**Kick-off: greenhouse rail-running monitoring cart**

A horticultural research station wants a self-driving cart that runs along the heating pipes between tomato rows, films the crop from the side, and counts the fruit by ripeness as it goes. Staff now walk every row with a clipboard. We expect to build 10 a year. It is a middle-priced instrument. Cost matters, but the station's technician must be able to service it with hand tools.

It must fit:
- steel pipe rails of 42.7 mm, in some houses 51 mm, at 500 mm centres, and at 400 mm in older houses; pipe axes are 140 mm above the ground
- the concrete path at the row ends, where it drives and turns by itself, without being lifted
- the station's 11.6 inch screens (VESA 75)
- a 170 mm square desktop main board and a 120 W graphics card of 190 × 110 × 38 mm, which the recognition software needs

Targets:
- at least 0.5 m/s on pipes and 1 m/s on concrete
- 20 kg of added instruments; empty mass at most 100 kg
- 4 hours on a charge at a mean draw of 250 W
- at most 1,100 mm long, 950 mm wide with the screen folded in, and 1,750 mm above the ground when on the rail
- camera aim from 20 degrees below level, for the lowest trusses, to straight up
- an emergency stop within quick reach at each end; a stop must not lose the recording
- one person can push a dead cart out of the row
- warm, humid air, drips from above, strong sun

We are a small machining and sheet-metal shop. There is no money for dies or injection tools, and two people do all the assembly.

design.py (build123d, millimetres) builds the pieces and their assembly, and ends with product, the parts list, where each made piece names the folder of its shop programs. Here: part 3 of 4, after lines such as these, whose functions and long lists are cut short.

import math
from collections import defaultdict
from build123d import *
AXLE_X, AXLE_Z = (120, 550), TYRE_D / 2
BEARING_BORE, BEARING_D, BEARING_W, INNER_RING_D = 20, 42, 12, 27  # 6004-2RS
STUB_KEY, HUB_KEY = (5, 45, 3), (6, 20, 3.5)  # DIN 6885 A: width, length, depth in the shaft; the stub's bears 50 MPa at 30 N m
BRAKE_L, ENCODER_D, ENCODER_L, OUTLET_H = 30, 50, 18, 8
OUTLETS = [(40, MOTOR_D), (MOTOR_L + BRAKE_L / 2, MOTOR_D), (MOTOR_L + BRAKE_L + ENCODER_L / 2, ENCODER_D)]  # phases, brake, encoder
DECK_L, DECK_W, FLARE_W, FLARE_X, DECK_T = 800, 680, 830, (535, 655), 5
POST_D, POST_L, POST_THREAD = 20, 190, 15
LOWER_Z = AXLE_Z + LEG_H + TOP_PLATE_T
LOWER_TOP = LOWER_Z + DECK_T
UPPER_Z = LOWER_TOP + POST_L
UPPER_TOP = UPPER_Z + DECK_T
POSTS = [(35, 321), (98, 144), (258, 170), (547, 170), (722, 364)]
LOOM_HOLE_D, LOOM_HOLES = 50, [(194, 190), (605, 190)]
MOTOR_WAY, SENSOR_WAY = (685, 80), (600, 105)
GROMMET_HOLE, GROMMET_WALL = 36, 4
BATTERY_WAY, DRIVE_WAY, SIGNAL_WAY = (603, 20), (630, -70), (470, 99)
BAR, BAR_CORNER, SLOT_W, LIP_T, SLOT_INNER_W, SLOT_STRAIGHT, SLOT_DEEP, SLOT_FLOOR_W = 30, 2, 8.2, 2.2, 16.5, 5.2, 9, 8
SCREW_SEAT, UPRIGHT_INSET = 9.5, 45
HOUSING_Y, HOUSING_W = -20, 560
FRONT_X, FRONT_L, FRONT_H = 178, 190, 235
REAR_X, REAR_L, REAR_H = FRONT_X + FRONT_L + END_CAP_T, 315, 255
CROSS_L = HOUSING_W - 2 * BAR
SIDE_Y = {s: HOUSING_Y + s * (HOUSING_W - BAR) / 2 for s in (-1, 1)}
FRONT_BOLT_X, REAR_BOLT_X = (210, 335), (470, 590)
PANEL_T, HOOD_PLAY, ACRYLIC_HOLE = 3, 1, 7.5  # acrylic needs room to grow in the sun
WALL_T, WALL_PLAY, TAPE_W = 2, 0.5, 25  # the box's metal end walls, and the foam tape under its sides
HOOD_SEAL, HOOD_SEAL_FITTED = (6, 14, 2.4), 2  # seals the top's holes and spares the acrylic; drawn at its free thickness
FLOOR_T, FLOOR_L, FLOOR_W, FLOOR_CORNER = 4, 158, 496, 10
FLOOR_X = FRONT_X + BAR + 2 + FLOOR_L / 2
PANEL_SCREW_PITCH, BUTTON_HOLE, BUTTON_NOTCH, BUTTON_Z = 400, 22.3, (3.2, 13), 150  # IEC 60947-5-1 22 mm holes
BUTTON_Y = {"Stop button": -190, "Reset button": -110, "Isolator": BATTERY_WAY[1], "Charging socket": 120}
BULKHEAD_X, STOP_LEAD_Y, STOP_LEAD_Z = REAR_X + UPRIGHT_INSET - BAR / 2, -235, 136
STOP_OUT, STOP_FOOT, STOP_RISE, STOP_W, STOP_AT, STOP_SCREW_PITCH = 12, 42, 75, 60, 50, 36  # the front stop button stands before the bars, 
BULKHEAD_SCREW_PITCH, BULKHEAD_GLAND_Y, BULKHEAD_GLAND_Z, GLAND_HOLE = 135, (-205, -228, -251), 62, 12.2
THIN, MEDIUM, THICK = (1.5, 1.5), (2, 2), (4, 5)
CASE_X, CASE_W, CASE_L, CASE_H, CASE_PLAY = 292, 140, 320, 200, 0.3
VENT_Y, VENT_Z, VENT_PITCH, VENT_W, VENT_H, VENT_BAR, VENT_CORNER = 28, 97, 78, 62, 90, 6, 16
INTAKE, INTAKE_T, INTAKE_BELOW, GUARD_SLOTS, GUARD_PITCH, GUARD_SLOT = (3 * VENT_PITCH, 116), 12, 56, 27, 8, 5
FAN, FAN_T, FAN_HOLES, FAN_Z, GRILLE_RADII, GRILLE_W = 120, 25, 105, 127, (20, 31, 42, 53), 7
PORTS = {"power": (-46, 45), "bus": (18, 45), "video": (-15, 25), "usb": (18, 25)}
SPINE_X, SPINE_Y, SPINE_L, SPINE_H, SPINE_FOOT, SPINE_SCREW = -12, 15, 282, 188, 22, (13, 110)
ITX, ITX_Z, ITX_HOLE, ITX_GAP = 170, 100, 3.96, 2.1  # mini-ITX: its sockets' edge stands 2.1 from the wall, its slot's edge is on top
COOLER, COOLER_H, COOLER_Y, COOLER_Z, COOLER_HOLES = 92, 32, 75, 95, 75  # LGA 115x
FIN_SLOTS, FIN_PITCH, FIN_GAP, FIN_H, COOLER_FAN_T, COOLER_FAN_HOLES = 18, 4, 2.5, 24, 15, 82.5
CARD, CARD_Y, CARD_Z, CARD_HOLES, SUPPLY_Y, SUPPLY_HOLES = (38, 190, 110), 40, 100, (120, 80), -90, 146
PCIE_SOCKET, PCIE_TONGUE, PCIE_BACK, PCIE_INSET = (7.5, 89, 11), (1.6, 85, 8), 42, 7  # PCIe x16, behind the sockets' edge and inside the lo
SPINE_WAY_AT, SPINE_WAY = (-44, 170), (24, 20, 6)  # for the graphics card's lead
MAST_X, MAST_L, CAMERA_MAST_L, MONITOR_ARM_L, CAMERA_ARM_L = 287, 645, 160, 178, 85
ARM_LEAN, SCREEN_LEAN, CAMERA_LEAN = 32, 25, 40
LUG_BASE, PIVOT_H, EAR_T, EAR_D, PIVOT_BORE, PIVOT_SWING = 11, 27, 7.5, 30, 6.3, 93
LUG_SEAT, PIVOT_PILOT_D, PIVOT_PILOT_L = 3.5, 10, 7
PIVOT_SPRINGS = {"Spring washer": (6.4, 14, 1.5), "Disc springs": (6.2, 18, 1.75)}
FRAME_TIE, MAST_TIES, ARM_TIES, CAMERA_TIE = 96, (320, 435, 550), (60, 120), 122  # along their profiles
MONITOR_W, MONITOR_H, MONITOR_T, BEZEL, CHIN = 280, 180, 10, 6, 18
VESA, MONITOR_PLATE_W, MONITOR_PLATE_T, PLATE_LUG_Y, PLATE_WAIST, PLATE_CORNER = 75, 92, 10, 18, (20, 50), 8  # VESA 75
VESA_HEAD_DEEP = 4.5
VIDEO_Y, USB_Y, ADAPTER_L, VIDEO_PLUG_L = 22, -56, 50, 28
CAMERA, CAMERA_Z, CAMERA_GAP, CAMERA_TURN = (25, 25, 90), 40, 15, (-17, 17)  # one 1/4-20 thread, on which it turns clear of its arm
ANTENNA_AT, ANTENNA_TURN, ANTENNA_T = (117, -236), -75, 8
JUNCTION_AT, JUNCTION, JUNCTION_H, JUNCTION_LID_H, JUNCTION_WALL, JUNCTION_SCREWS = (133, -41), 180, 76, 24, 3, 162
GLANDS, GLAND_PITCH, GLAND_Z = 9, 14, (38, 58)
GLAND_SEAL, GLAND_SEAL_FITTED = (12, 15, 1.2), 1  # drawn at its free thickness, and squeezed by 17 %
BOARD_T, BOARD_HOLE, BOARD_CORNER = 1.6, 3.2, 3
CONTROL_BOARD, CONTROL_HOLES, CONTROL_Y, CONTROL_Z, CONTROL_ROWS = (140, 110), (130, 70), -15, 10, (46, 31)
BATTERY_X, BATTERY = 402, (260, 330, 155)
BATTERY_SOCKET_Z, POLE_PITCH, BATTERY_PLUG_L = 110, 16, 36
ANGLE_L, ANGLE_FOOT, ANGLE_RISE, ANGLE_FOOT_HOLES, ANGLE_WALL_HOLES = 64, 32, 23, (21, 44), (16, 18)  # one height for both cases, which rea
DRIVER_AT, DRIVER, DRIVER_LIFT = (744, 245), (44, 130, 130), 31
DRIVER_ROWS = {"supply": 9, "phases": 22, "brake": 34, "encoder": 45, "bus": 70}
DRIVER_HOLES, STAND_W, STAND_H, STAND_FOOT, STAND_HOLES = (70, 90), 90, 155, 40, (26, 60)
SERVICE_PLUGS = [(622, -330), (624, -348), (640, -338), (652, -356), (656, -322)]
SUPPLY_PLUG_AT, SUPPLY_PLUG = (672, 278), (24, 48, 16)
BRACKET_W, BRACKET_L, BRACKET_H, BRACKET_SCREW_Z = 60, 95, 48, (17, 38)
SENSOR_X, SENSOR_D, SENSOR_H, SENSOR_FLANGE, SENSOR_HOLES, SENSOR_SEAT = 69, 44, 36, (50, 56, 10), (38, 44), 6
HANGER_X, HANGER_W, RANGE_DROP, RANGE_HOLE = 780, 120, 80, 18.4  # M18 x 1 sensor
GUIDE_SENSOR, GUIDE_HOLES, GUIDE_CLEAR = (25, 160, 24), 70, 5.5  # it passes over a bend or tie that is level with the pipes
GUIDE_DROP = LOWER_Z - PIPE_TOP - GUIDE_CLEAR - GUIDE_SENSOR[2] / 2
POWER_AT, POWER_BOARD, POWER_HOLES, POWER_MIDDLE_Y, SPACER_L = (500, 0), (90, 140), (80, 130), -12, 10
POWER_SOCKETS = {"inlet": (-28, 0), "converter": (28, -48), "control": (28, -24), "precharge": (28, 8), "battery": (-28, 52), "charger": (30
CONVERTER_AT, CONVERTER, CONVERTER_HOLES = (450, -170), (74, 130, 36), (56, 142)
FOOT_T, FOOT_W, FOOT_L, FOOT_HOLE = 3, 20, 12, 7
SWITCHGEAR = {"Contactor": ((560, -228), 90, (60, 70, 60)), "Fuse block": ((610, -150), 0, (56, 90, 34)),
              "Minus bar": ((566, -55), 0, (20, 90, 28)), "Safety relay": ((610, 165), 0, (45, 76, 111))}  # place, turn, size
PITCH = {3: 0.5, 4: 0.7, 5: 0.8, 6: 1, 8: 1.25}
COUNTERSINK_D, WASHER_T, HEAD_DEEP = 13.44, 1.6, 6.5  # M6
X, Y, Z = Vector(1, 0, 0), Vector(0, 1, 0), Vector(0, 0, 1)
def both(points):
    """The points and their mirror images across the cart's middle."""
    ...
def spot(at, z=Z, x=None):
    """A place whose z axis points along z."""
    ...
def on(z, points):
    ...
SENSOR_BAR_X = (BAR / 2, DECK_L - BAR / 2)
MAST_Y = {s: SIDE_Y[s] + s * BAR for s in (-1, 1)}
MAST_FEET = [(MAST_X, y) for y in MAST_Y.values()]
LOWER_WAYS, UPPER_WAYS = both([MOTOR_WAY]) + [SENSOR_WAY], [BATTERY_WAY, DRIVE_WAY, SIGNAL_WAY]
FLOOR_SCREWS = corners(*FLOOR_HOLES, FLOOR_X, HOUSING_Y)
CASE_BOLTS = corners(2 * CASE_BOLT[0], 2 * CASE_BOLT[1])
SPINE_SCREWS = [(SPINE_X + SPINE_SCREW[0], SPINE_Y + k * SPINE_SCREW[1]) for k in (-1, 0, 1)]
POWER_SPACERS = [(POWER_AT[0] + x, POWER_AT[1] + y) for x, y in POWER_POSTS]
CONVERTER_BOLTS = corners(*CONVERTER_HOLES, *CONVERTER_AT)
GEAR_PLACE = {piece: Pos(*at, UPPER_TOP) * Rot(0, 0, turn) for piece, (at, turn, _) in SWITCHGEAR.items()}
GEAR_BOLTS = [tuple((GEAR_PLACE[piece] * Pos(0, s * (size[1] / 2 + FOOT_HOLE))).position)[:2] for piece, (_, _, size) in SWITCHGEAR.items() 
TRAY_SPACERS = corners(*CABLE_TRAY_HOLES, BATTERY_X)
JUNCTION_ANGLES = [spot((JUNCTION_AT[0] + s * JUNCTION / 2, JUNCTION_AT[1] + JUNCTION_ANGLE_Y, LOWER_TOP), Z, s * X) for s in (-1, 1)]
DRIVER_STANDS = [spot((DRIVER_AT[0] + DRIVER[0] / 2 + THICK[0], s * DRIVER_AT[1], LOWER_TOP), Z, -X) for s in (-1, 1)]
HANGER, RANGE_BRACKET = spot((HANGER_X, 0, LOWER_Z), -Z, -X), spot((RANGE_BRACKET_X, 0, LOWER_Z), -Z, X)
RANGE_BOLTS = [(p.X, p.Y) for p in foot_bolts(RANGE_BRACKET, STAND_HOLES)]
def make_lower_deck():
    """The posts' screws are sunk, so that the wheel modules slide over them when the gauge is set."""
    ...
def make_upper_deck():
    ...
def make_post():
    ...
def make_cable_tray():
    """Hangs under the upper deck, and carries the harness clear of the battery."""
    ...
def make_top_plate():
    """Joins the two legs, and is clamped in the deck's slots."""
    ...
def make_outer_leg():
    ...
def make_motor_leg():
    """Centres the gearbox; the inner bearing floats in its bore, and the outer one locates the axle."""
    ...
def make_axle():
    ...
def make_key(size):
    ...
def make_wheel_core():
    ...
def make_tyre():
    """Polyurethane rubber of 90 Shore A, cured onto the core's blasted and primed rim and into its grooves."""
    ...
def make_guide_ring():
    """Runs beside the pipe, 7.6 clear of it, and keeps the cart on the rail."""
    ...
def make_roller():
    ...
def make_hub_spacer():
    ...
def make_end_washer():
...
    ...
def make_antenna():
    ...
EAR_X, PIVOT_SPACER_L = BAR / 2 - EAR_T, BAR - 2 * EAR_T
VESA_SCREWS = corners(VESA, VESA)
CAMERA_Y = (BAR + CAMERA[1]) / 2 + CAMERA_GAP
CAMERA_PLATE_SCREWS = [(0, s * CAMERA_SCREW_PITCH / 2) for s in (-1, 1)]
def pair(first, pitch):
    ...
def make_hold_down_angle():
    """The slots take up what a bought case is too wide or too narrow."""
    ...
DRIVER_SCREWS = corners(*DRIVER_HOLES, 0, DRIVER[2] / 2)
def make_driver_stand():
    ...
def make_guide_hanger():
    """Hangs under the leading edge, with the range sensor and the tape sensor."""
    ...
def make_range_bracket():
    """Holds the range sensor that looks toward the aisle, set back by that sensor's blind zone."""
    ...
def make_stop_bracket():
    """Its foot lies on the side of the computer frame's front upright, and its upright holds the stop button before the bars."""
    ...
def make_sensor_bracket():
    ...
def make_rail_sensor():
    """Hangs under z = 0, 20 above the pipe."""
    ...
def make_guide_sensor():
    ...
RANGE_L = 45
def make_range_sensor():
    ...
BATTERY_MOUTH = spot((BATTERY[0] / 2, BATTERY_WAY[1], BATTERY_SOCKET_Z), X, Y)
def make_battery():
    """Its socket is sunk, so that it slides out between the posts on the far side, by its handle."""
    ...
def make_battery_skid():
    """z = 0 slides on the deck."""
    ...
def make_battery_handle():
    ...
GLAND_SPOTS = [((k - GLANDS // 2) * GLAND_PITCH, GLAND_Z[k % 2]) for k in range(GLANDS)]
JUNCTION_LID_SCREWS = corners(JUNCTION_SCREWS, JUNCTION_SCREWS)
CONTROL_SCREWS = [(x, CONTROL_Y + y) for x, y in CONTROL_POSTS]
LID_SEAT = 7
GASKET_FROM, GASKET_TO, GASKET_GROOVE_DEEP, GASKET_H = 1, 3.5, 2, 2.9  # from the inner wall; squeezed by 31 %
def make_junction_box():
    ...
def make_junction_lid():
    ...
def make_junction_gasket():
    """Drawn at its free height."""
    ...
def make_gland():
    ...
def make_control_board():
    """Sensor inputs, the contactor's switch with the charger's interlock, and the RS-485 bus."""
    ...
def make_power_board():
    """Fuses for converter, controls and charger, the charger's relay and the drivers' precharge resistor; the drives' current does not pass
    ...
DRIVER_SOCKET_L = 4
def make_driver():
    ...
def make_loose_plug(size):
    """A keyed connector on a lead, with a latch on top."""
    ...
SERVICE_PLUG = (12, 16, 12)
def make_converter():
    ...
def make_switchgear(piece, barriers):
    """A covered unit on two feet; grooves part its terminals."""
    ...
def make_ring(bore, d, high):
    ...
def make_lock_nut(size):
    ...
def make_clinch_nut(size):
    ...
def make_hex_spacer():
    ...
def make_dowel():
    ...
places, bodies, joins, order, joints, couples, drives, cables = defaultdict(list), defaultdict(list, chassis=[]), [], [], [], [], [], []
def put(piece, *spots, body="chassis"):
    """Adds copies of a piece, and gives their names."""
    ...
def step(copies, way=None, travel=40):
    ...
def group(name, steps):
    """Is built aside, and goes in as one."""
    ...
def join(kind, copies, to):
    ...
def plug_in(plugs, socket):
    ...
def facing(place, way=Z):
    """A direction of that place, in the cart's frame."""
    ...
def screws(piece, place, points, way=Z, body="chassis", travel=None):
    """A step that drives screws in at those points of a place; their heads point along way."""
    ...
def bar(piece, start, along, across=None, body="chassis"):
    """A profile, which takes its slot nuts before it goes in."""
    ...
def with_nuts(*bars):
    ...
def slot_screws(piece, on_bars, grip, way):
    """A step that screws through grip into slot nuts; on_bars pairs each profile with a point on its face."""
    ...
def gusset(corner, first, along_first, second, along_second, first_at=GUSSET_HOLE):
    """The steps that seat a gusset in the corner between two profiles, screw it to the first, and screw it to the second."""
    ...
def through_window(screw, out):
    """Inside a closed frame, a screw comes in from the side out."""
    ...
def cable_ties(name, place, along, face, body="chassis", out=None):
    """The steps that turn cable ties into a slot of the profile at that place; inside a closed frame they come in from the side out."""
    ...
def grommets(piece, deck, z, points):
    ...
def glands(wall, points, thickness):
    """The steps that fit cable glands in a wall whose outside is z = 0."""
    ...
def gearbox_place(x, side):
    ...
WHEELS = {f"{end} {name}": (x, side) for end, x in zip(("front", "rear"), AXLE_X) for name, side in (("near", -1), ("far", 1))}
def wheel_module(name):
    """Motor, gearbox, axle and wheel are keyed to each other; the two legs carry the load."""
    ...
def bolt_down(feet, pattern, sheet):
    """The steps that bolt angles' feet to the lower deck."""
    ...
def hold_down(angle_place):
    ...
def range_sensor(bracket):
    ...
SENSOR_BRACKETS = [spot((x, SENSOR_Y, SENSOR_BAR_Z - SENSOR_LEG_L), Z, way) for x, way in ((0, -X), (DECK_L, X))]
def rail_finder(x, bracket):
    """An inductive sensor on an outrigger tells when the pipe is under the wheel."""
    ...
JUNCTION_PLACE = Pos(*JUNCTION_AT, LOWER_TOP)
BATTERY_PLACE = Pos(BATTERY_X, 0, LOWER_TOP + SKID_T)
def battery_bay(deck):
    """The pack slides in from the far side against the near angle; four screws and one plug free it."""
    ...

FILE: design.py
def lower_storey():
    deck = put("Lower deck", Pos(0, 0, LOWER_Z))
    battery_nuts, battery = battery_bay(deck)
    steps = [step(deck), battery_nuts, grommets("Grommet", deck, LOWER_Z, LOWER_WAYS), grommets("Large grommet", deck, LOWER_Z, both(LOOM_HOLES[:1]))]
    steps += [step(put("Post", *[Pos(at) for at in on(LOWER_TOP, both(POSTS))]), Z), screws("Sunk screw M6x16", Pos(), on(LOWER_Z, both(POSTS)), -Z)]
    steps += [step(put("Range bracket", RANGE_BRACKET), -Z), screws("Sunk screw M6x20", Pos(), on(LOWER_TOP, RANGE_BOLTS)),
              step(put("Lock nut M6", *[spot(at, -Z) for at in on(LOWER_Z - THICK[0], RANGE_BOLTS)]), -Z, 14), *range_sensor(RANGE_BRACKET)]

    box = JUNCTION_PLACE
    lid, gasket = put("Junction lid", box * Pos(0, 0, JUNCTION_H)), put("Junction gasket", box * Pos(0, 0, JUNCTION_H + GASKET_GROOVE_DEEP - GASKET_H))
    join("glue", gasket, lid)  # foamed into its groove, as it is sold
    junction = group("junction box", [
        step(put("Junction box", box)), *hold_down(JUNCTION_ANGLES[0]), *hold_down(JUNCTION_ANGLES[1]),
        *glands(box * spot((0, JUNCTION / 2, 0), Y, -X), GLAND_SPOTS, JUNCTION_WALL),
        step(put("Control board", box * Pos(0, CONTROL_Y, CONTROL_Z)), Z, 80),
        screws("Button screw M3x8", box, on(CONTROL_Z + BOARD_T, CONTROL_SCREWS)),
        step(group("junction lid", [step(lid), step(gasket, -Z, 10)]), Z),
        screws("Cap screw M4x25", box, on(JUNCTION_H + JUNCTION_LID_H - LID_SEAT, JUNCTION_LID_SCREWS))])
    steps += [step(junction, Z, POST_L + 10), *bolt_down(JUNCTION_ANGLES, ANGLE_FOOT_HOLES, MEDIUM)]

    steps += [step(put("Driver stand", *DRIVER_STANDS), Z), *bolt_down(DRIVER_STANDS, STAND_HOLES, THICK),
              step(put("Motor driver", *[Pos(at) for at in on(LOWER_TOP + DRIVER_LIFT, both([DRIVER_AT]))]), Z, POST_L)]
    steps += [screws("Button screw M4x10", stand, [(0, y, DRIVER_LIFT + z) for y, z in DRIVER_SCREWS], -X) for stand in DRIVER_STANDS]
    steps += [step(put("Supply plug", *[Pos(at) for at in on(LOWER_TOP, both([SUPPLY_PLUG_AT]))]), Z),
              step(put("Service plug", *[Pos(at) for at in on(LOWER_TOP, SERVICE_PLUGS)]), Z)]

    steps += [step(put("Guide hanger", HANGER), -Z), *bolt_down([HANGER], STAND_HOLES, THICK),
              step(put("Tape sensor", HANGER * Pos(0, 0, GUIDE_DROP)), X),
              screws("Button screw M4x12", HANGER, [(THICK[0], y, z) for z, y in pair(GUIDE_DROP, GUIDE_HOLES)], X), *range_sensor(HANGER)]
    for x, bracket in zip(SENSOR_BAR_X, SENSOR_BRACKETS):
        steps += rail_finder(x, bracket)
    for name in WHEELS:
        steps += wheel_module(name)
    return steps + battery


def end_caps(bars, x, zs, y):
    caps = put("End cap", *[spot((x, y, z), -X, Y) for z in zs])
    for cap, name in zip(caps, bars):
        join("press", [cap], [name])  # its ribbed peg is drawn plain
    return step(caps, -X, 12)


def front_frame():
    """Each side frame is built as two L's; only the two screws that close it have no straight way, and take a ball-end driver.
    The cross bars come with their gussets on; a third braces the masts, and comes off from outside for the computer."""
    levels, inside = (UPPER_TOP + BAR / 2, UPPER_TOP + FRONT_H - BAR / 2), (UPPER_TOP + BAR, UPPER_TOP + FRONT_H - BAR)
    front, rear = FRONT_X + BAR / 2, FRONT_X + FRONT_L - BAR / 2
    cross = [bar("Front cross bar", (front, HOUSING_Y - CROSS_L / 2, z), Y, X) for z in levels]
    brace = bar("Rear cross bar", (rear, HOUSING_Y - CROSS_L / 2, levels[1]), Y, X)
    rails, uprights, in_side, across = {}, {}, {}, {}
    for s, y in SIDE_Y.items():
        rails[s] = [bar("Front side bar", (FRONT_X, y, levels[0]), X, Y), bar("Front top bar", (FRONT_X, y, levels[1]), X, s * Y)]
        uprights[s] = [bar("Front upright", (x, y, inside[0]), Z, X) for x in (front, rear)]
        for i, up in enumerate((Z, -Z)):
            for k, (x, way) in enumerate(((front, X), (rear, -X))):
                in_side[s, i, k] = gusset(Vector(x, y, inside[i]) + way * BAR / 2, uprights[s][k], up, rails[s][i], way)
            across[s, i] = gusset((front, y - s * BAR / 2, inside[i]), cross[i], -s * Y, uprights[s][0], up)

    def side_frame(s):
        halves = [group(f"corner on {rails[s][i]}", [step(with_nuts(rails[s][i])), step(with_nuts(uprights[s][i]), up), *in_side[s, i, i], *in_side[s, 1 - i, i][:2]])
                  for i, up in enumerate((Z, -Z))]
        return group(f"side frame on {rails[s][0]}", [
            step(halves[0]), step(halves[1], (X + Z).normalized(), 60), *[through_window(in_side[s, 1 - i, i][2], s * Y) for i in (0, 1)],
            end_caps(rails[s], FRONT_X, levels, SIDE_Y[s])])

    def built():
        beams = [group(f"gussets on {name}", [step(with_nuts(name)), *across[-1, i][:2], *across[1, i][:2]])[0] for i, name in enumerate(cross)]
        to_side = {s: [through_window(across[s, i][2], -X) for i in (0, 1)] for s in SIDE_Y}
        return group("front frame", [step(side_frame(-1)), *[step([beam], Y) for beam in beams], *to_side[-1], step(side_frame(1), Y), *to_side[1]])
    return built, rails, uprights[-1][0], cross[1], [step([brace], Z), *[end_screws([(rear, y, levels[1])], s * Y) for s, y in SIDE_Y.items()]]


def end_screws(crossings, way):
    """The step that screws through a profile into the tapped ends of others, where their middles cross."""
    return screws("Cap screw M8x40", Pos(way * (BAR / 2 - SCREW_SEAT)), crossings, way)


def rear_frame():
    """Its side bars are screwed to the tapped ends of uprights and cross bars."""
    levels = (UPPER_TOP + BAR / 2, UPPER_TOP + REAR_H - BAR / 2)
    ends, insets = ([REAR_X + at for at in along] for _, along in BAR_SEATS["Rear side bar"])
    across = [(x, z) for x in ends for z in levels][1:]  # the bulkhead stands in place of the fourth
    cross = [bar("Rear cross bar", (x, HOUSING_Y - CROSS_L / 2, z), Y, X) for x, z in across]
    rails = {s: [bar("Rear side bar", (REAR_X + REAR_L * ((s * Y).cross(up).X < 0), y, z), (s * Y).cross(up), s * Y) for z, up in zip(levels, (-Z, Z))]
             for s, y in SIDE_Y.items()}
    uprights = {s: [bar("Rear upright", (x, y, UPPER_TOP + BAR), Z, X) for x in insets] for s, y in SIDE_Y.items()}

    def built():
        sides = {s: group(f"side frame on {rails[s][0]}", [
            step(with_nuts(rails[s][0])), step(with_nuts(*uprights[s]), Z), step(with_nuts(rails[s][1]), Z),
            *[end_screws([(x, y, z) for x in insets], up) for z, up in zip(levels, (-Z, Z))],
            end_caps(rails[s][1:], REAR_X, levels[1:], y)]) for s, y in SIDE_Y.items()}
        ties = {s: end_screws([(x, y, z) for x, z in across], s * Y) for s, y in SIDE_Y.items()}
        return group("rear frame", [step(sides[-1]), step(with_nuts(*cross), Y), ties[-1], step(sides[1], Y), ties[1]])
    return built, rails, uprights, cross[1:]


CASE = Pos(CASE_X, 0, UPPER_TOP + FLOOR_T)
PLUGS = {"power": "Terminal plug", "bus": "Bus plug", "video": "Video plug", "usb": "White USB plug"}


def computer():
    """Built as a sandwich: graphics card before the spine, main board and supply behind it; the riser's ribbon passes over the spine."""
    tray, spine = put("Case tray", CASE), put("Case spine", CASE)
    lip, end, back = TRAY_W / 2 - CASE_T, CASE_T - CASE_L / 2, SPINE_X + CASE_T
    mounts = put("Clinch nut M4", *[CASE * Pos(at) for at in on(CASE_T, CASE_BOLTS)])
    lip_nuts = {s: put("Clinch nut M3", *[CASE * spot((s * lip, y, z), -s * X) for y, z in COVER_SCREWS[s]]) for s in (-1, 1)}
    foot_nuts = put("Clinch nut M3", *[CASE * Pos(at) for at in on(2 * CASE_T, SPINE_SCREWS)])
    board_nuts = put("Clinch nut M3", *[CASE * spot((SPINE_X, y, z), -X) for y, z in ITX_SCREWS])
    join("press", mounts + lip_nuts[-1] + lip_nuts[1], tray)
    join("press", foot_nuts + board_nuts, spine)
    main, card = put("Main board", CASE), put("Graphics card", CASE)
    riser = put("Riser plug", CASE * PCIE_SLOT), put("Riser socket", CASE * CARD_FINGERS)
    plug_in(riser[0], main)
    plug_in(riser[1], card)
    board = group("main board", [
        step(main), step(put("Processor cooler", CASE), X), screws("Button screw M3x6", CASE, [(ITX_X, y, z) for y, z in COOLER_SCREWS], -X),
        step(put("Cooler fan", CASE), X), screws("Button screw M3x20", CASE, [(COOLER_TOP + COOLER_FAN_T, y, z) for y, z in COOLER_FAN_SCREWS], X)])
    core = group("computer core", [
        step(spine), step(foot_nuts, Z, 5), step(board_nuts, -X, 5), step(put("Hex spacer", *[CASE * spot((back, y, z), X) for y, z in ITX_SCREWS]), X, 8),
        step(put("Computer supply", CASE), X), screws("Button screw M3x6", CASE, [(SPINE_X, y, z) for y, z in SUPPLY_SCREWS], -X),
        step(card, -X), screws("Button screw M3x6", CASE, [(back, y, z) for y, z in CARD_SCREWS], X),
        step(board, X), screws("Button screw M3x6", CASE, [(ITX_FACE, y, z) for y, z in ITX_SCREWS], X), step(riser[0], X),
        {"put": riser[1], "path": [list(Z * (PCIE_TONGUE[2] + 1)), list(-X * 2 * BAR)]}])
    cover = group("computer cover", [
        step(put("Case cover", CASE)), step(put("Fan guard", CASE * spot((INTAKE_X - CASE_T, VENT_Y, VENT_Z), X, Y)), X), step(put("Intake fans", CASE), X, 30),
        screws("Button screw M3x10", CASE, [(-CASE_W / 2, y, z) for y, z in INTAKE_SCREWS], -X)])
    return group("computer", [
        step(tray), step(mounts, Z, 5), *[step(lip_nuts[s], -s * X, 5) for s in (-1, 1)],
        step(put("Port module", CASE), Y), screws("Button screw M3x8", CASE, [(x, -CASE_L / 2, z) for x, z in PORT_SCREWS], -Y),
        step(put("Case fan", CASE), Y), screws("Button screw M4x10", CASE, [(x, end - CASE_T, z) for x, z in FAN_SCREWS], -Y),
        step(core, Z, CASE_H), screws("Button screw M3x6", CASE, on(0, SPINE_SCREWS), -Z), step(cover, Z, CASE_H),
        *[screws("Button screw M3x6", CASE, [(s * CASE_W / 2, y, z) for y, z in COVER_SCREWS[s]], s * X) for s in (-1, 1)],
        step(put("Floor plate", Pos(FLOOR_X, HOUSING_Y, UPPER_TOP)), -Z), screws("Button screw M4x8", CASE, on(-FLOOR_T, CASE_BOLTS), -Z)])


PANEL, BULKHEAD = spot((REAR_X + REAR_L, HOUSING_Y, UPPER_TOP), X, Y), spot((BULKHEAD_X, HOUSING_Y, UPPER_TOP), -X, -Y)
STOP_BRACKET = spot((FRONT_X - STOP_OUT, HOUSING_Y - HOUSING_W / 2 - THICK[0], UPPER_TOP + BUTTON_Z), Y, X)
FRONT_STOP = STOP_BRACKET * spot((THICK[0], 0, STOP_AT), -X, -Z)


def in_wall(piece, wall, at, thickness=WALL_T):
    """The steps that fit a switch or socket in its 22 mm hole."""
    outside, out, behind = wall * Pos(*at, thickness), facing(wall), piece == "Isolator"
    nut = outside if behind else outside * spot((0, 0, -thickness), -Z)
    return [step(put(piece, outside), -out if behind else out, 45), step(put("Panel nut", nut), out if behind else -out, 45)]


def switch_panel():
    steps = [step(put("Switch panel", PANEL))]
    for piece, y in BUTTON_Y.items():
        steps += in_wall(piece, PANEL, (y - HOUSING_Y, BUTTON_Z))
    cap = put("Socket cap", PANEL * Pos(BUTTON_Y["Charging socket"] - HOUSING_Y, BUTTON_Z, WALL_T + SOCKET_RIM))
    join("press", cap, ["Charging socket-1"])
    return group("switch panel", steps + [step(cap, X, 10)])


def bulkhead():
    return group("bulkhead", [step(put("Bulkhead", BULKHEAD)), *glands(BULKHEAD * Pos(0, 0, WALL_T), BULKHEAD_GLANDS, WALL_T)])


def front_stop_on(upright):
    """The steps that screw the front stop button, on its bracket, to the side of that upright."""
    built = group("front stop", [step(put("Stop bracket", STOP_BRACKET)), *in_wall("Stop button", FRONT_STOP, (0, 0), THICK[0])])
    seats = [(upright, (STOP_BRACKET * Pos(*at, THICK[0])).position) for at in pair(STOP_OUT + BAR / 2, STOP_SCREW_PITCH)]
    return [step(built, -X), slot_screws("Button screw M6x12", seats, THICK[0], -Y)]


def hood_side(s, bars):
    """Foam tape holds and seals it on the frame, and lets the acrylic grow."""
    face = HOUSING_Y + s * HOUSING_W / 2
    tape = put("Hood tape", spot((REAR_X + REAR_L / 2, face, UPPER_TOP + REAR_H / 2), s * Y, X))
    side = put("Hood side", spot((REAR_X, face + s * HOOD_PLAY + PANEL_T * (s > 0), UPPER_TOP + REAR_H), -Y, X))
    join("glue", bars + side, tape)
    return [step(tape, s * Y, 10), step(side, s * Y, 10)]


def pivot_ends(foot, lean):
    """The places of a pivot's middle and of its second lug."""
    middle = foot * Pos(0, 0, PIVOT_H)
    return middle, middle * Rot(lean, 0, 0) * Pos(0, 0, PIVOT_H)


MAST_HEAD, CAMERA_HEAD = Pos(MAST_X, MAST_Y[-1], UPPER_TOP + MAST_L), Pos(MAST_X, MAST_Y[1], UPPER_TOP + CAMERA_MAST_L)
ARM = pivot_ends(MAST_HEAD, ARM_LEAN)[1]
ARM_HEAD, TILT = ARM * Pos(0, 0, MONITOR_ARM_L), 90 - SCREEN_LEAN - ARM_LEAN
MONITOR_PLATE = pivot_ends(ARM_HEAD, TILT)[1] * Pos(0, -PLATE_LUG_Y)

MONITOR = MONITOR_PLATE * Pos(0, 0, MONITOR_PLATE_T)
CAMERA_ARM = pivot_ends(CAMERA_HEAD, -CAMERA_LEAN)[1]


def pivot(name, foot, lean, carrier, spring, screw="Cap screw M8x25", furthest=PIVOT_SWING):
    """Gives the steps that fix the moving lug to its link, and a function for those that join the link to its carrier."""
    middle, link = pivot_ends(foot, lean)
    span = [-PIVOT_SWING - lean, furthest - lean]  # until the lugs' feet meet, unless something is in the way before
    turned = link * Rot(0, 180, 0)
    lug, spacer = put("Pivot lug", foot, body=carrier), put("Pivot spacer", middle * spot((-PIVOT_SPACER_L / 2, 0, 0), X), body=carrier)
    on_link = [step(put("Tapped pivot lug", turned, body=name), facing(turned), 10), screws(screw, turned, [(0, 0, LUG_SEAT)], body=name)]
    joints.append({"name": name, "type": "hinge", "on": carrier, "moves": name, "at": list(middle.position), "axis": [1, 0, 0],
                   "range": span, "holds_by": spacer + on_link[0]["put"]})
    return on_link, lambda built: [
        step(lug, facing(foot), 10), screws("Cap screw M8x25", foot, [(0, 0, LUG_SEAT)], body=carrier), step(spacer, -X, 20), step(built, -X),
        step(put(spring, middle * spot((BAR / 2, 0, 0), X), body=name), X, 10),
        screws("Cap screw M6x40", middle, [(BAR / 2 + PIVOT_SPRINGS[spring][2], 0, 0)], X, body=name),
        step(put("Lock nut M6", middle * spot((-BAR / 2, 0, 0), -X), body=name), -X, 12)]


def monitor_port(y, out=0):
    return MONITOR * spot((-MONITOR_W / 2 - out, y, MONITOR_T / 2), -X, Y)


def monitor_on_its_arm():
    on_arm, to_mast = pivot("monitor arm", MAST_HEAD, ARM_LEAN, "chassis", "Spring washer")
    on_plate, to_arm = pivot("monitor", ARM_HEAD, TILT, "monitor arm", "Disc springs", "Cap screw M8x12")
    profile = put("Monitor arm", ARM, body="monitor arm")
    arm = group("monitor arm", [step(profile), *on_arm, *cable_ties(profile[0], ARM, ARM_TIES, -X, "monitor arm")])
    monitor = put("Monitor", MONITOR, body="monitor")
    adapter, red = put("Video adapter", monitor_port(VIDEO_Y), body="monitor"), put("Red video plug", monitor_port(VIDEO_Y, ADAPTER_L), body="monitor")
    usb = put("USB plug", monitor_port(USB_Y), body="monitor")
    plug_in(adapter + usb, monitor)
    plug_in(red, adapter)
    panel = put("Screen", MONITOR, body="monitor")
    join("glue", panel, monitor)  # on its foam tape, as it is sold
    screen = group("monitor", [
        step(put("Monitor plate", MONITOR_PLATE, body="monitor")), *on_plate, step(monitor + panel, facing(MONITOR)),
        screws("Cap screw M4x10", MONITOR_PLATE, on(VESA_HEAD_DEEP, VESA_SCREWS), -Z, body="monitor")])
    return [*to_mast(arm), *to_arm(screen), step(adapter + usb, -X, 12), step(red, -X, 12)]


def camera_on_its_arm():
    body = "camera arm"
    on_arm, to_mast = pivot(body, CAMERA_HEAD, -CAMERA_LEAN, "chassis", "Disc springs", furthest=-2)  # upright, it meets the frame
    arm = bar("Camera arm", CAMERA_ARM.position, facing(CAMERA_ARM), X, body)
    plate = CAMERA_ARM * spot((BAR / 2, 0, CAMERA_Z), X, Y)
    fixing = slot_screws("Button screw M6x10", [(arm, (plate * Pos(at)).position) for at in CAMERA_PLATE_SCREWS], PANEL_T, X)
    holder = put("Camera plate", plate, body=body)
    camera = put("Camera", CAMERA_ARM * Pos((BAR - CAMERA[0]) / 2, CAMERA_Y, CAMERA_Z), body="camera")
    joints.append({"name": "camera", "type": "hinge", "on": body, "moves": "camera", "at": list((plate * Pos(CAMERA_Y, 0)).position),
                   "axis": [1, 0, 0], "range": list(CAMERA_TURN), "holds_by": holder + camera})
    return to_mast(group(body, [
        step(with_nuts(arm)), *on_arm, step(holder, X), fixing,
        step(camera, facing(CAMERA_ARM, Y)),
        step(put("Tripod screw", plate * Pos(CAMERA_Y, 0, PANEL_T), body="camera"), X, 12)]))


ANTENNA = Pos(*ANTENNA_AT, UPPER_TOP) * Rot(0, 0, ANTENNA_TURN)


def upper_storey():
    front, front_rails, stop_upright, top_bar, brace = front_frame()
    front_stop = front_stop_on(stop_upright)
    rear, rear_rails, rear_uprights, panel_bars = rear_frame()
    to_deck = [slot_screws("Cap screw M6x12", [(rails[s][0], (x, y, UPPER_TOP)) for s, y in SIDE_Y.items() for x in xs], DECK_T, -Z)
               for rails, xs in ((front_rails, FRONT_BOLT_X), (rear_rails, REAR_BOLT_X))]
    to_panel = slot_screws("Black button screw M6x10", [(panel_bars[z > REAR_H / 2], (PANEL * Pos(y, z)).position) for y, z in PANEL_SCREWS], WALL_T, X)
    to_bulkhead = slot_screws("Black button screw M6x10", [(rear_uprights[1 if y < 0 else -1][0], (BULKHEAD * Pos(y, z)).position) for y, z in BULKHEAD_SCREWS], WALL_T, -X)
    on_hood = [(rear_rails[s][1], Vector(x, y, UPPER_TOP + REAR_H)) for s, y in SIDE_Y.items() for x in REAR_BOLT_X]
    to_hood = [step(put("Hood seal", *[Pos(at + Z * PANEL_T) for _, at in on_hood]), Z, 5),
               slot_screws("Black button screw M6x12", on_hood, PANEL_T + HOOD_SEAL_FITTED, Z)]
    lid_z = UPPER_TOP + FRONT_H
    to_lid = slot_screws("Black button screw M6x12", [(top_bar, (FRONT_X + BAR / 2, HOUSING_Y + y, lid_z)) for y in CLIP_Y], PANEL_T + MEDIUM[0], Z)

    masts = {s: bar(piece, (MAST_X, MAST_Y[s], UPPER_TOP), Z, X) for s, piece in ((-1, "Mast"), (1, "Camera mast"))}
    to_masts = [each for s, level, way in ((-1, 0, -X), (-1, 1, -X), (-1, 0, X), (-1, 1, X), (1, 0, -X), (1, 0, X)) for each in gusset(
        Vector(MAST_X, SIDE_Y[s] + s * BAR / 2, UPPER_TOP + BAR / 2 + level * (FRONT_H - BAR)) + way * BAR / 2,
        masts[s], s * Y, front_rails[s][level], way, first_at=BAR / 2)]
    ties = cable_ties(masts[-1], Pos(*MAST_FEET[0], UPPER_TOP), MAST_TIES, -X) + cable_ties(masts[1], Pos(*MAST_FEET[1], UPPER_TOP), [CAMERA_TIE], X)
    frame_tie = cable_ties(front_rails[-1][0], spot((FRONT_X, SIDE_Y[-1], UPPER_TOP + BAR / 2), X, Y), [FRAME_TIE], Y, out=-Y)

    deck = put("Upper deck", Pos(0, 0, UPPER_Z))
    tray_z = UPPER_Z - SPACER_L - THIN[0]
    loaded_deck = group("upper deck", [
        step(deck), grommets("Grommet", deck, UPPER_Z, UPPER_WAYS),
        step(put("Hex spacer", *[Pos(at) for at in on(UPPER_TOP, POWER_SPACERS)]), Z, 8),
        step(put("Power board", Pos(*POWER_AT, UPPER_TOP + SPACER_L)), Z), screws("Button screw M3x6", Pos(), on(UPPER_TOP + SPACER_L + BOARD_T, POWER_SPACERS)),
        step(put("Converter", Pos(*CONVERTER_AT, UPPER_TOP)) + [put(piece, place)[0] for piece, place in GEAR_PLACE.items()], Z),
        screws("Button screw M4x8", Pos(), on(UPPER_TOP + FOOT_T, CONVERTER_BOLTS + GEAR_BOLTS)),
        step(rear(), Z, 120), to_deck[1], step(bulkhead(), -X, 80), to_bulkhead, step(front(), Z, REAR_H + 10), to_deck[0], *front_stop, *frame_tie,
        *[step(with_nuts(masts[s]), s * Y) for s in (-1, 1)], screws("Cap screw M8x25", Pos(), on(UPPER_Z, MAST_FEET), -Z), *to_masts,
        step(put("Hex spacer", *[spot(at, -Z) for at in on(UPPER_Z, TRAY_SPACERS)]), -Z, 8),
        step(put("Cable tray", Pos(BATTERY_X, 0, tray_z)), -Z), screws("Button screw M3x6", Pos(), on(tray_z, TRAY_SPACERS), -Z)])

    plugs = [put(PLUGS[port], CASE * place)[0] for port, place in PORT_PLACE.items()]
    plug_in(plugs, ["Port module-1"])
    antenna = put("Antenna", ANTENNA)
    join("glue", antenna, deck)  # its adhesive foot
    return [step(loaded_deck, Z), screws("Button screw M6x16", Pos(), on(UPPER_TOP, both(POSTS))),
            step(computer(), Z, REAR_H + 10), screws("Button screw M4x8", Pos(), on(UPPER_TOP + FLOOR_T, FLOOR_SCREWS)), *brace, step(plugs, -Y, 12),
            step(switch_panel(), X, 60), to_panel, *[each for s in SIDE_Y for each in hood_side(s, rear_rails[s] + rear_uprights[s])],
            step(put("Hood top", Pos(REAR_X, HOUSING_Y, UPPER_TOP + REAR_H)), Z), *to_hood,
            step(put("Lid", Pos(FRONT_X, HOUSING_Y, lid_z)), Z),
            step(put("Lid clip", *[spot((FRONT_X - sum(MEDIUM), HOUSING_Y + y, lid_z + PANEL_T + MEDIUM[0]), -Z, X) for y in CLIP_Y]), Z), to_lid,
            *ties, *monitor_on_its_arm(), *camera_on_its_arm(), step(antenna, Z)]


# ---------------------------------------------------------------- cables

BLACK, RED, GREY, WHITE = "black rubber", "red rubber", "grey rubber", "white rubber"


def cable(d, finish, *points):
    """Runs straight between the points and bends at 3.5 diameters; (body, point) ties a point to a link."""
    marks = [(p[0], Vector(p[1])) if isinstance(p, tuple) and isinstance(p[0], str) else ("chassis", Vector(p)) for p in points]
    runs = [(b - a).normalized() for (_, a), (_, b) in zip(marks, marks[1:])]
    through = [(*marks[0], runs[0])]
    for (body, at), before, after in zip(marks[1:], runs, runs[1:]):
        reach = 3.5 * d * math.tan(math.radians(before.get_angle(after)) / 2)
        through += [(body, at - before * reach, before), (body, at + after * reach, after)]
    through.append((*marks[-1], runs[-1]))
    cables.append({"d": d, "finish": finish, "through": [[body, list(at), list(way)] for body, at, way in through]})


def of(place, *points, body="chassis"):
    return [(body, (place * Pos(at)).position) for at in points]


SHELF_Z = UPPER_Z - SPACER_L + 4  # on the cable tray
DRIVER_Z = {row: LOWER_TOP + DRIVER_LIFT + z for row, z in DRIVER_ROWS.items()}
DRIVER_IN, DRIVER_OUT = (DRIVER_AT[1] + s * (DRIVER[1] / 2 + DRIVER_SOCKET_L) for s in (-1, 1))
BOARD_PLUG_Z = UPPER_TOP + SPACER_L + BOARD_T + 24
POWER_SOCKET = {line: Vector(POWER_AT[0] + x, POWER_AT[1] + y, BOARD_PLUG_Z) for line, (x, y) in POWER_SOCKETS.items()}
BUTTON_AT = {piece: Vector(REAR_X + REAR_L + WALL_T, y, UPPER_TOP + BUTTON_Z) for piece, y in BUTTON_Y.items()}


def terminal(piece, dx, dy):
    """A point on top of a unit in the black box, from its middle."""
    (x, y), _, size = SWITCHGEAR[piece]
    return Vector(x + dx, y + dy, UPPER_TOP + size[2])


def over(at, z):
    """The point above another, z over the upper deck."""
    return Vector(at.X, at.Y, UPPER_TOP + z)


def bridge(d, finish, start, end, z):
    """A lead that rises from one terminal and drops onto another."""
    cable(d, finish, start, over(start, z), over(end, z), end)


def through_bulkhead(k):
    return [Vector(BULKHEAD_X + dx, BULKHEAD_GLAND_Y[k], UPPER_TOP + BULKHEAD_GLAND_Z) for dx in (25, -50)]


def plug_end(port, out=0):
    x, z = PORTS[port]
    return (CASE * Pos(x, -CASE_L / 2 - PLUG_L - out, z)).position


def motor_cables():
    """The front motors reach the drivers' inner sockets along the cable tray, the rear ones their outer sockets."""
    x = DRIVER_AT[0]
    for s in (-1, 1):
        for k, (row, d) in enumerate((("phases", 7), ("brake", 5), ("encoder", 6))):
            behind, across = OUTLETS[k]
            front, rear = ((gearbox_place(at, s) * INPUT * Pos(0, across / 2 + OUTLET_H, -behind)).position for at in AXLE_X)
            z, loom_z = DRIVER_Z[row], 204 + 7 * k
            hole, lane = Vector(LOOM_HOLES[0][0] + 10 * k - 8, s * (LOOM_HOLES[0][1] + 8 - 8 * k), 0), s * (132 + 8 * k)
            rise = (loom_z - 14, LOWER_Z - 10) if k == 0 else (loom_z, loom_z)  # the phases leave right under the hole
            cable(d, BLACK, front, (front.X, front.Y, rise[0]), hole + Z * rise[1], hole + Z * (LOWER_TOP + 40),
                  hole + (6 * k, 0, LOWER_TOP + 90), hole + Z * SHELF_Z, (236, lane, SHELF_Z), (x, lane, SHELF_Z), (x, lane, z), (x, s * DRIVER_IN, z))
            hole, low = Vector(MOTOR_WAY[0] + 8 * k - 8, s * MOTOR_WAY[1], 0), LOWER_TOP + 18 + 6 * k
            cable(d, BLACK, rear, (rear.X, rear.Y, loom_z), hole + Z * loom_z, hole + Z * (low + 4),
                  (668 + 2 * k, s * 140, low + 4), (690, s * 290, low), (696, s * 344, z - 16), (x, s * 344, z), (x, s * DRIVER_OUT, z))


def power_cables():
    """25 mm2 from the battery to the fuse block and the minus bar, 10 mm2 to each driver, 6 mm2 to the power board."""
    studs, plug = BUTTON_AT["Isolator"] - X * (WALL_T + ISOLATOR[2]), (BATTERY_PLACE * BATTERY_MOUTH * Pos(0, 0, BATTERY_PLUG_L)).position
    plus, minus = (Vector(BATTERY_WAY[0], BATTERY_WAY[1] + s * POLE_PITCH / 2, plug.Z) for s in (1, -1))
    battery_stud, load_stud, main_d = studs + (0, POLE_PITCH / 2, -14), studs + Z * 14, 9.5
    cable(main_d, RED, (plug.X, plus.Y, plug.Z), plus, (plus.X, plus.Y, battery_stud.Z), battery_stud)
    cable(main_d, BLACK, (plug.X, minus.Y, plug.Z), minus, over(minus, 75), over(terminal("Minus bar", 0, 6), 75), terminal("Minus bar", 0, 6))
    inlet = terminal("Contactor", -17, 13)
    cable(main_d, RED, load_stud, load_stud - X * 45, (inlet.X, inlet.Y, load_stud.Z), inlet)
    bridge(main_d, RED, terminal("Contactor", 17, 0), terminal("Fuse block", -18, 5), 100)

    bridge(5, RED, terminal("Contactor", -17, -14), terminal("Fuse block", -18, -30), 85)
    bridge(5, RED, terminal("Fuse block", 18, -30), POWER_SOCKET["inlet"] + Y * 4, 120)
    bridge(5, BLACK, terminal("Minus bar", 0, 36), POWER_SOCKET["inlet"] - Y * 4, 105)
    lead, socket = battery_stud - Y * 22, BUTTON_AT["Charging socket"] - X * 24
    cable(5, RED, lead, lead - X * 80, (*list(POWER_SOCKET["battery"])[:2], lead.Z), POWER_SOCKET["battery"])
    cable(6, BLACK, socket, socket - X * 50, over(POWER_SOCKET["charger"], BUTTON_Z), POWER_SOCKET["charger"])

    converter = Vector(*CONVERTER_AT, UPPER_TOP + CONVERTER[2])
    bridge(7, BLACK, POWER_SOCKET["converter"], converter + Y * 55, 76)
    for k, finish in enumerate((RED, BLACK)):
        out, plug = converter + (52 * k - 22, BULKHEAD_GLAND_Y[1] - converter.Y, 0), plug_end("power") + X * (5 - 10 * k)
        inner, outer = through_bulkhead(k + 1)
        cable(6, finish, out, over(out, BULKHEAD_GLAND_Z), *[inner] * k, outer, (plug.X, outer.Y, plug.Z), plug)

    mouth, z = [SUPPLY_PLUG_AT[1] + s * SUPPLY_PLUG[1] / 2 for s in (-1, 1)], LOWER_TOP + SUPPLY_PLUG[2] / 2
    for s, high in ((-1, 60), (1, 84)):
        for k, (finish, start) in enumerate(((BLACK, terminal("Minus bar", 0, 9 * s - 24)), (RED, terminal("Fuse block", 18, 15 - 15 * s)))):
            way, lane, x = Vector(DRIVE_WAY[0] + 12 * k - 6, DRIVE_WAY[1] + 6 * s, z + 44), SUPPLY_PLUG_AT[0] + 10 * k - 5, DRIVER_AT[0] + 6 - 12 * k
            cable(6, finish, start, over(start, high), over(way, high), way, (lane - 14, s * 125, z + 44), (lane, s * 215, z), (lane, s * mouth[0], z))
            cable(6, finish, (lane, s * mouth[1], z), (lane, s * (344 - 8 * k), z), (x, s * (346 - 8 * k), DRIVER_Z["supply"]), (x, s * DRIVER_OUT, DRIVER_Z["supply"]))
    for k, (x, y) in enumerate(SERVICE_PLUGS):
        z, face = LOWER_TOP + SERVICE_PLUG[2] / 2, DRIVER_AT[0] - DRIVER[0] / 2
        cable(2.5, (RED, BLACK)[k % 2], (x, y + SERVICE_PLUG[1] / 2, z), (x, y + 15, z), (x + 4, y + 24, z + 22), (672, -270 + 8 * k, z + 34),
              (face - 15, -250 + 8 * k, DRIVER_Z["supply"] - 2), (face, -250 + 8 * k, DRIVER_Z["supply"] - 2))


def control_cables():
    """One cable through each gland of the junction box."""
    def from_box(k, *rest):
        x, z = GLAND_SPOTS[k]
        socket = CONTROL_Y + CONTROL_ROWS[k % 2]
        start = of(JUNCTION_PLACE, (x, socket, CONTROL_Z + BOARD_T + 10), (x, socket, z))
        x, lane = JUNCTION_AT[0] + x, 86 + 5 * k
        shelf = [(x, lane, LOWER_TOP + z), (x, lane, SHELF_Z)] if k < GLANDS - 2 else []
        cable(4, GREY if shelf else BLACK, *start, *shelf, *[p(lane) if callable(p) else p for p in rest])

    def up(z):
        return (lambda lane: (SIGNAL_WAY[0], lane, SHELF_Z)), (lambda lane: (SIGNAL_WAY[0], lane, UPPER_TOP + z))

    def down(k):
        x, y = SENSOR_WAY[0] + 7 * k, SENSOR_WAY[1]
        return (lambda lane: (575, lane, SHELF_Z)), (x, y, LOWER_TOP + 70), (x, y, LOWER_Z - 20)

    def to_rail_sensor(bracket, s):
        beside = s * (BRACKET_W / 2 + 10)
        return of(bracket, (-12, beside, 12), (6, beside, -6), (24, s * 10, -5), (SENSOR_X - SENSOR_FLANGE[0] / 2, s * 10, -5))

    def to_range_sensor(bracket, beside):
        return of(bracket, (RANGE_L + 40, beside, RANGE_DROP), (RANGE_L + 40, 0, RANGE_DROP), (RANGE_L, 0, RANGE_DROP))

    x, z = DRIVER_AT[0], DRIVER_Z["bus"]
    from_box(0, lambda lane: (x + 9, lane, SHELF_Z), lambda lane: (x + 9, lane, z), (x + 9, DRIVER_IN, z))
    cable(4, GREY, (x - 9, DRIVER_IN, z), (x - 9, -DRIVER_IN, z))
    from_box(1, *up(70), over(POWER_SOCKET["control"], 70), POWER_SOCKET["control"])
    from_box(2, *up(135), over(terminal("Safety relay", -12, -25), 135), terminal("Safety relay", -12, -25))
    inner, outer = through_bulkhead(0)
    from_box(3, *up(BULKHEAD_GLAND_Z), (inner.X, 60, inner.Z), inner, outer, plug_end("bus", PLUG_L + 1), plug_end("bus"))
    from_box(4, *down(-1), (750, 200, LOWER_Z - 20), *to_rail_sensor(SENSOR_BRACKETS[1], -1))
    tape_sensor = Vector(-GUIDE_SENSOR[0] / 2, GUIDE_SENSOR[1] / 2, GUIDE_DROP)
    from_box(5, *down(0), (735, 128, LOWER_Z - 20), (760, 128, 180), *of(HANGER, tape_sensor + Y * 40, tape_sensor))
    from_box(6, *down(1), *to_range_sensor(HANGER, 120))
    x = JUNCTION_AT[0] + GLAND_SPOTS[-2][0]
    from_box(7, (x, 130, LOWER_TOP + GLAND_Z[1]), (x + 4, 184, LOWER_TOP + GLAND_Z[1]), (x + 4, 184, LOWER_Z - 25), *to_range_sensor(RANGE_BRACKET, -60))
    x = JUNCTION_AT[0] + GLAND_SPOTS[-1][0]
    from_box(8, (x, 174, LOWER_TOP + GLAND_Z[0]), (x, 174, LOWER_Z - 25), (50, 150, LOWER_Z - 40), (14, 150, 190), *to_rail_sensor(SENSOR_BRACKETS[0], 1))


def stop_cables():
    """Both stop buttons and the reset button go to the safety relay, which feeds the contactor's coil and the precharge."""
    front = (FRONT_STOP * Pos(0, 0, THICK[0] - BUTTON_DEEP)).position
    through = [Vector(BULKHEAD_X + dx, STOP_LEAD_Y, UPPER_TOP + STOP_LEAD_Z) for dx in (-50, 70)]
    stop, reset = (BUTTON_AT[piece] - X * BUTTON_DEEP for piece in ("Stop button", "Reset button"))
    for lead, z, (dx, dy) in (([front, front + X * 30, *through], 205, (-12, 25)), ([stop, stop - X * 32], 188, (6, -12)), ([reset, reset - X * 18], 180, (16, -28))):
        end = terminal("Safety relay", dx, dy)
        cable(4, GREY, *lead, over(lead[-1] + Y * 60, z), over(end, z), end)
    bridge(3, RED, POWER_SOCKET["precharge"], terminal("Safety relay", -12, 0), 178)
    bridge(5, GREY, terminal("Safety relay", 4, 25), terminal("Contactor", 17, -22), 197)


def mast_cables():
    """Video and USB are tied to the frame near their plugs, and climb the mast side by side, with a loop at each pivot."""
    face, mid = -BAR / 2 - TIE_MIDDLE, MONITOR_T / 2
    tip = -MONITOR_W / 2 - ADAPTER_L - VIDEO_PLUG_L
    ends = {"video": [(-110, -22, -14), (-175, -12, -6), (tip - 20, -12, mid), (tip - 20, VIDEO_Y, mid), (tip, VIDEO_Y, mid)],
            "usb": [(-110, -16, -20), (-200, 4, -22), (tip + 4, -4, 0), (-192, -22, mid), (-184, USB_Y, mid), (-MONITOR_W / 2 - PLUG_L, USB_Y, mid)]}
    for k, (port, d) in enumerate((("video", 4.5), ("usb", 4))):
        y, x = 2.5 - 5 * k, MAST_X + face - 14 - 5 * k
        grip = Vector(FRONT_X + FRAME_TIE, SIDE_Y[-1] + y, UPPER_TOP + BAR + TIE_MIDDLE)
        cable(d, BLACK, plug_end(port), plug_end(port, 20), grip + (23 + 5 * k, 35, 0), grip + X * (23 + 5 * k), (x, grip.Y, grip.Z), (x, grip.Y, UPPER_TOP + 150),
              (x, MAST_Y[-1] - 20, UPPER_TOP + 190), (x, MAST_Y[-1] - 20, UPPER_TOP + FRONT_H + 5), *of(MAST_HEAD, (face, y, FRONT_H + 60 - MAST_L), (face, y, -70), (face - 22, y, PIVOT_H - 4)),
              *of(ARM, (face, y, ARM_TIES[0] - 15), (face, y, ARM_TIES[1] + 20), body="monitor arm"), *of(MONITOR, *ends[port], body="monitor"))
    back = CASE_L / 2 - CASE_T - CASE_PLAY
    tie = CAMERA_TIE - CAMERA_MAST_L
    cable(4, BLACK, *of(CAMERA_ARM, (BAR / 2, CAMERA_Y, 6), (58, CAMERA_Y, 6), body="camera"),
          *of(CAMERA_HEAD, (58, 15, 0), (-face, 0, tie + 20), (-face, 0, tie - 28)), *of(CASE, (BOARD_WINDOW_X, back + 45, 90), (BOARD_WINDOW_X, back, 90)))
    cable(4, WHITE, *of(ANTENNA, (-4, ANTENNA_T / 2, 55), (-16, ANTENNA_T / 2 + 4, 70)),
          *of(Pos(FRONT_X, 0, UPPER_TOP + BAR), (-10, -150, 18), (12, -100, 3), (14, 95, 3), (22, 140, 16), (36, 172, 50)),
          *of(CASE, (-40, back + 30, 110), (BOARD_WINDOW_X, back + 30, 115), (BOARD_WINDOW_X, back, 115)))


def computer_cables():
    back, side, ports = SPINE_X + CASE_T + 26, SUPPLY_Y + 26, CASE_T + 22 - CASE_L / 2
    card_end, card_top = CARD_Y - CARD[1] / 2, CARD_Z + CARD[2] / 2
    cable(6, BLACK, *of(CASE, (40, ports, 40), (40, SUPPLY_Y, 40), (back, SUPPLY_Y, 40)))
    cable(6, BLACK, *of(CASE, (back, SUPPLY_Y, ITX_Z), (back + 30, SUPPLY_Y, ITX_Z), (back + 30, -8, ITX_Z), (ITX_FACE + 12, -8, ITX_Z)))
    cable(4, BLACK, *of(CASE, (6, side, SPINE_WAY_AT[1]), (6, *SPINE_WAY_AT), (-32, *SPINE_WAY_AT), (-32, SPINE_WAY_AT[0], card_top)))
    cable(3, BLACK, *of(CASE, (52, CASE_T + FAN_T - CASE_L / 2, 174), (52, SUPPLY_Y, 174), (back, SUPPLY_Y, 174)))
    cable(3, BLACK, *of(CASE, (INTAKE_X + INTAKE_T, -84, 146), (SPINE_X - 19, -84, 146), (SPINE_X - 19, card_end, 146)))
    x = COOLER_TOP + COOLER_FAN_T / 2
    cable(3, BLACK, *of(CASE, (x, COOLER_Y, COOLER_Z - COOLER / 2), (x, COOLER_Y, 38), (x, -7, 38), (ITX_FACE, -7, 38)))
    for x, y, z in ((52, 30, 30), (58, 45, 22)):  # USB and RS-485
        cable(4, GREY, *of(CASE, (x, ports, z), (x, y, z), (ITX_FACE, y, z)))
    cable(4.5, BLACK, *of(CASE, (-30, card_end, 55), (-30, ports, 55)))  # video
    socket, plug = ((place * Pos(0, 0, PCIE_SOCKET[2])).position for place in (CARD_FINGERS, PCIE_SLOT))
    z, x = SPINE_H + 5, plug.X + 7
    cable(1.5, BLACK, *of(CASE, socket, (socket.X, socket.Y, z), (x, plug.Y, z), (x, plug.Y, plug.Z), plug))  # the riser's ribbon


def placed(piece, shape):
    return [at * shape for at in places[piece]]


def made(folder, material, finish):
    return {"folder": folder, "material": material, "finish": finish}


def unit(name, finish, grams, threads=(), material=None):
    return {"bought": name, "finish": finish, "grams": grams, **({"material": material} if material else {}), **({"threads": list(threads)} if threads else {})}


def thread(d, starts, way, length, male=False, pitch=None):
    return [{"male": male, "d": d, "pitch": pitch or PITCH[d], "from": list(at), "to": list(Vector(at) + way * length)} for at in starts]


if __name__ == "__main__":
    main_steps = lower_storey() + upper_storey()
    for lay in (motor_cables, power_cables, control_cables, stop_cables, mast_cables, computer_cables):
        lay()

    assembly = Compound(children=[
        *placed("Lower deck", make_lower_deck()),  # Lower deck
        *placed("Grommet", make_grommet(GROMMET_HOLE)),  # Grommet
        *placed("Large grommet", make_grommet(LOOM_HOLE_D)),  # Large grommet
        *placed("Post", make_post()),  # Post
        *placed("Junction lid", make_junction_lid()),  # Junction lid
        *placed("Junction gasket", make_junction_gasket()),  # Junction gasket
        *placed("Junction box", make_junction_box()),  # Junction box
        *placed("Hold-down angle", make_hold_down_angle()),  # Hold-down angle
        *placed("Gland seal", make_ring(*GLAND_SEAL)),  # Gland seal
        *placed("Gland", make_gland()),  # Gland
        *placed("Gland nut", make_panel_nut(12, 15)),  # Gland nut
        *placed("Control board", make_control_board()),  # Control board
        *placed("Lock nut M5", make_lock_nut(5)),  # Lock nut M5
        *placed("Battery", make_battery()),  # Battery
        *placed("Battery plug", make_plug("battery", BATTERY_PLUG_L)),  # Battery plug
        *placed("Battery skid", make_battery_skid()),  # Battery skid
        *placed("Battery handle", make_battery_handle()),  # Battery handle
        *placed("Clinch nut M5", make_clinch_nut(5)),  # Clinch nut M5
        *placed("Driver stand", make_driver_stand()),  # Driver stand
        *placed("Motor driver", make_driver()),  # Motor driver
        *placed("Supply plug", make_loose_plug(SUPPLY_PLUG)),  # Supply plug
        *placed("Service plug", make_loose_plug(SERVICE_PLUG)),  # Service plug
        *placed("Guide hanger", make_guide_hanger()),  # Guide hanger
        *placed("Range bracket", make_range_bracket()),  # Range bracket
        *placed("Tape sensor", make_guide_sensor()),  # Tape sensor
        *placed("Range sensor", make_range_sensor()),  # Range sensor
        *placed("Sensor nut", make_panel_nut(18, 24)),  # Sensor nut
        *placed("Sensor bar", make_sensor_bar()),  # Sensor bar
        *placed("Sensor leg", make_sensor_leg()),  # Sensor leg
        *placed("Gusset", make_gusset()),  # Gusset
        *placed("Slot nut", make_slot_nut()),  # Slot nut
        *placed("Sensor bracket", make_sensor_bracket()),  # Sensor bracket
        *placed("Rail sensor", make_rail_sensor()),  # Rail sensor
        *placed("Wheel core", make_wheel_core()),  # Wheel core
        *placed("Tyre", make_tyre()),  # Tyre
        *placed("Guide ring", make_guide_ring()),  # Guide ring
        *placed("Roller", make_roller()),  # Roller
        *placed("Axle", make_axle()),  # Axle
        *placed("Key 5x45", make_key(STUB_KEY)),  # Key 5x45
        *placed("Key 6x20", make_key(HUB_KEY)),  # Key 6x20
        *placed("Gearbox output", make_gearbox_output()),  # Gearbox output
        *placed("Gearbox worm", make_gearbox_worm()),  # Gearbox worm
        *placed("Motor stator", make_motor_stator()),  # Motor stator
        *placed("Motor rotor", make_motor_rotor()),  # Motor rotor
        *placed("Motor leg", make_motor_leg()),  # Motor leg
        *placed("Outer leg", make_outer_leg()),  # Outer leg
        *placed("Dowel", make_dowel()),  # Dowel
        *placed("Bearing inner ring", make_ring(BEARING_BORE, INNER_RING_D, BEARING_W)),  # Bearing inner ring
        *placed("Bearing outer ring", make_ring(INNER_RING_D + 0.1, BEARING_D, BEARING_W)),  # Bearing outer ring
        *placed("Gearbox", make_gearbox()),  # Gearbox
        *placed("Motor brake", make_motor_brake()),  # Motor brake
        *placed("Brake lever", make_brake_lever()),  # Brake lever
        *placed("Motor encoder", make_motor_encoder()),  # Motor encoder
        *placed("Hub spacer", make_hub_spacer()),  # Hub spacer
        *placed("End washer", make_end_washer()),  # End washer
        *placed("Bearing cap", make_bearing_cap()),  # Bearing cap
        *placed("Top plate", make_top_plate()),  # Top plate

        *placed("Washer M6", make_ring(6.4, 12, WASHER_T)),  # Washer M6
        *placed("Front cross bar", make_front_cross_bar()),  # Front cross bar
        *placed("Front side bar", make_front_side_bar()),  # Front side bar
        *placed("Front top bar", make_front_top_bar()),  # Front top bar
        *placed("Front upright", make_front_upright()),  # Front upright
        *placed("Rear cross bar", make_rear_cross_bar()),  # Rear cross bar
        *placed("Rear side bar", make_rear_side_bar()),  # Rear side bar
        *placed("Mast", make_mast()),  # Mast
        *placed("Camera mast", make_camera_mast()),  # Camera mast
        *placed("Cable tie", make_cable_tie()),  # Cable tie
        *placed("Upper deck", make_upper_deck()),  # Upper deck
        *placed("Cable tray", make_cable_tray()),  # Cable tray
        *placed("Hex spacer", make_hex_spacer()),  # Hex spacer
        *placed("Power board", make_power_board()),  # Power board
        *placed("Converter", make_converter()),  # Converter
        *placed("Contactor", make_switchgear("Contactor", 1)),  # Contactor
        *placed("Fuse block", make_switchgear("Fuse block", 2)),  # Fuse block
        *placed("Minus bar", make_switchgear("Minus bar", 4)),  # Minus bar
        *placed("Safety relay", make_switchgear("Safety relay", 3)),  # Safety relay
        *placed("Rear upright", make_rear_upright()),  # Rear upright
        *placed("End cap", make_end_cap()),  # End cap
        *placed("Terminal plug", make_plug("power")),  # Terminal plug
        *placed("Bus plug", make_plug("bus")),  # Bus plug
        *placed("Video plug", make_plug("video")),  # Video plug
        *placed("White USB plug", make_plug("usb")),  # White USB plug
        *placed("Hood top", make_hood_top()),  # Hood top
        *placed("Hood side", make_hood_side()),  # Hood side
        *placed("Hood tape", make_hood_tape()),  # Hood tape
        *placed("Hood seal", make_ring(*HOOD_SEAL)),  # Hood seal
        *placed("Bulkhead", make_bulkhead()),  # Bulkhead
        *placed("Stop bracket", make_stop_bracket()),  # Stop bracket
        *placed("Antenna", make_antenna()),  # Antenna
        *placed("Case tray", make_case_tray()),  # Case tray
        *placed("Case spine", make_case_spine()),  # Case spine
        *placed("Clinch nut M4", make_clinch_nut(4)),  # Clinch nut M4
        *placed("Clinch nut M3", make_clinch_nut(3)),  # Clinch nut M3
        *placed("Main board", make_main_board()),  # Main board
        *placed("Processor cooler", make_processor_cooler()),  # Processor cooler
        *placed("Cooler fan", make_cooler_fan()),  # Cooler fan
        *placed("Riser plug", make_riser_plug()),  # Riser plug
        *placed("Riser socket", make_riser_socket()),  # Riser socket
        *placed("Computer supply", make_computer_supply()),  # Computer supply
        *placed("Graphics card", make_graphics_card()),  # Graphics card
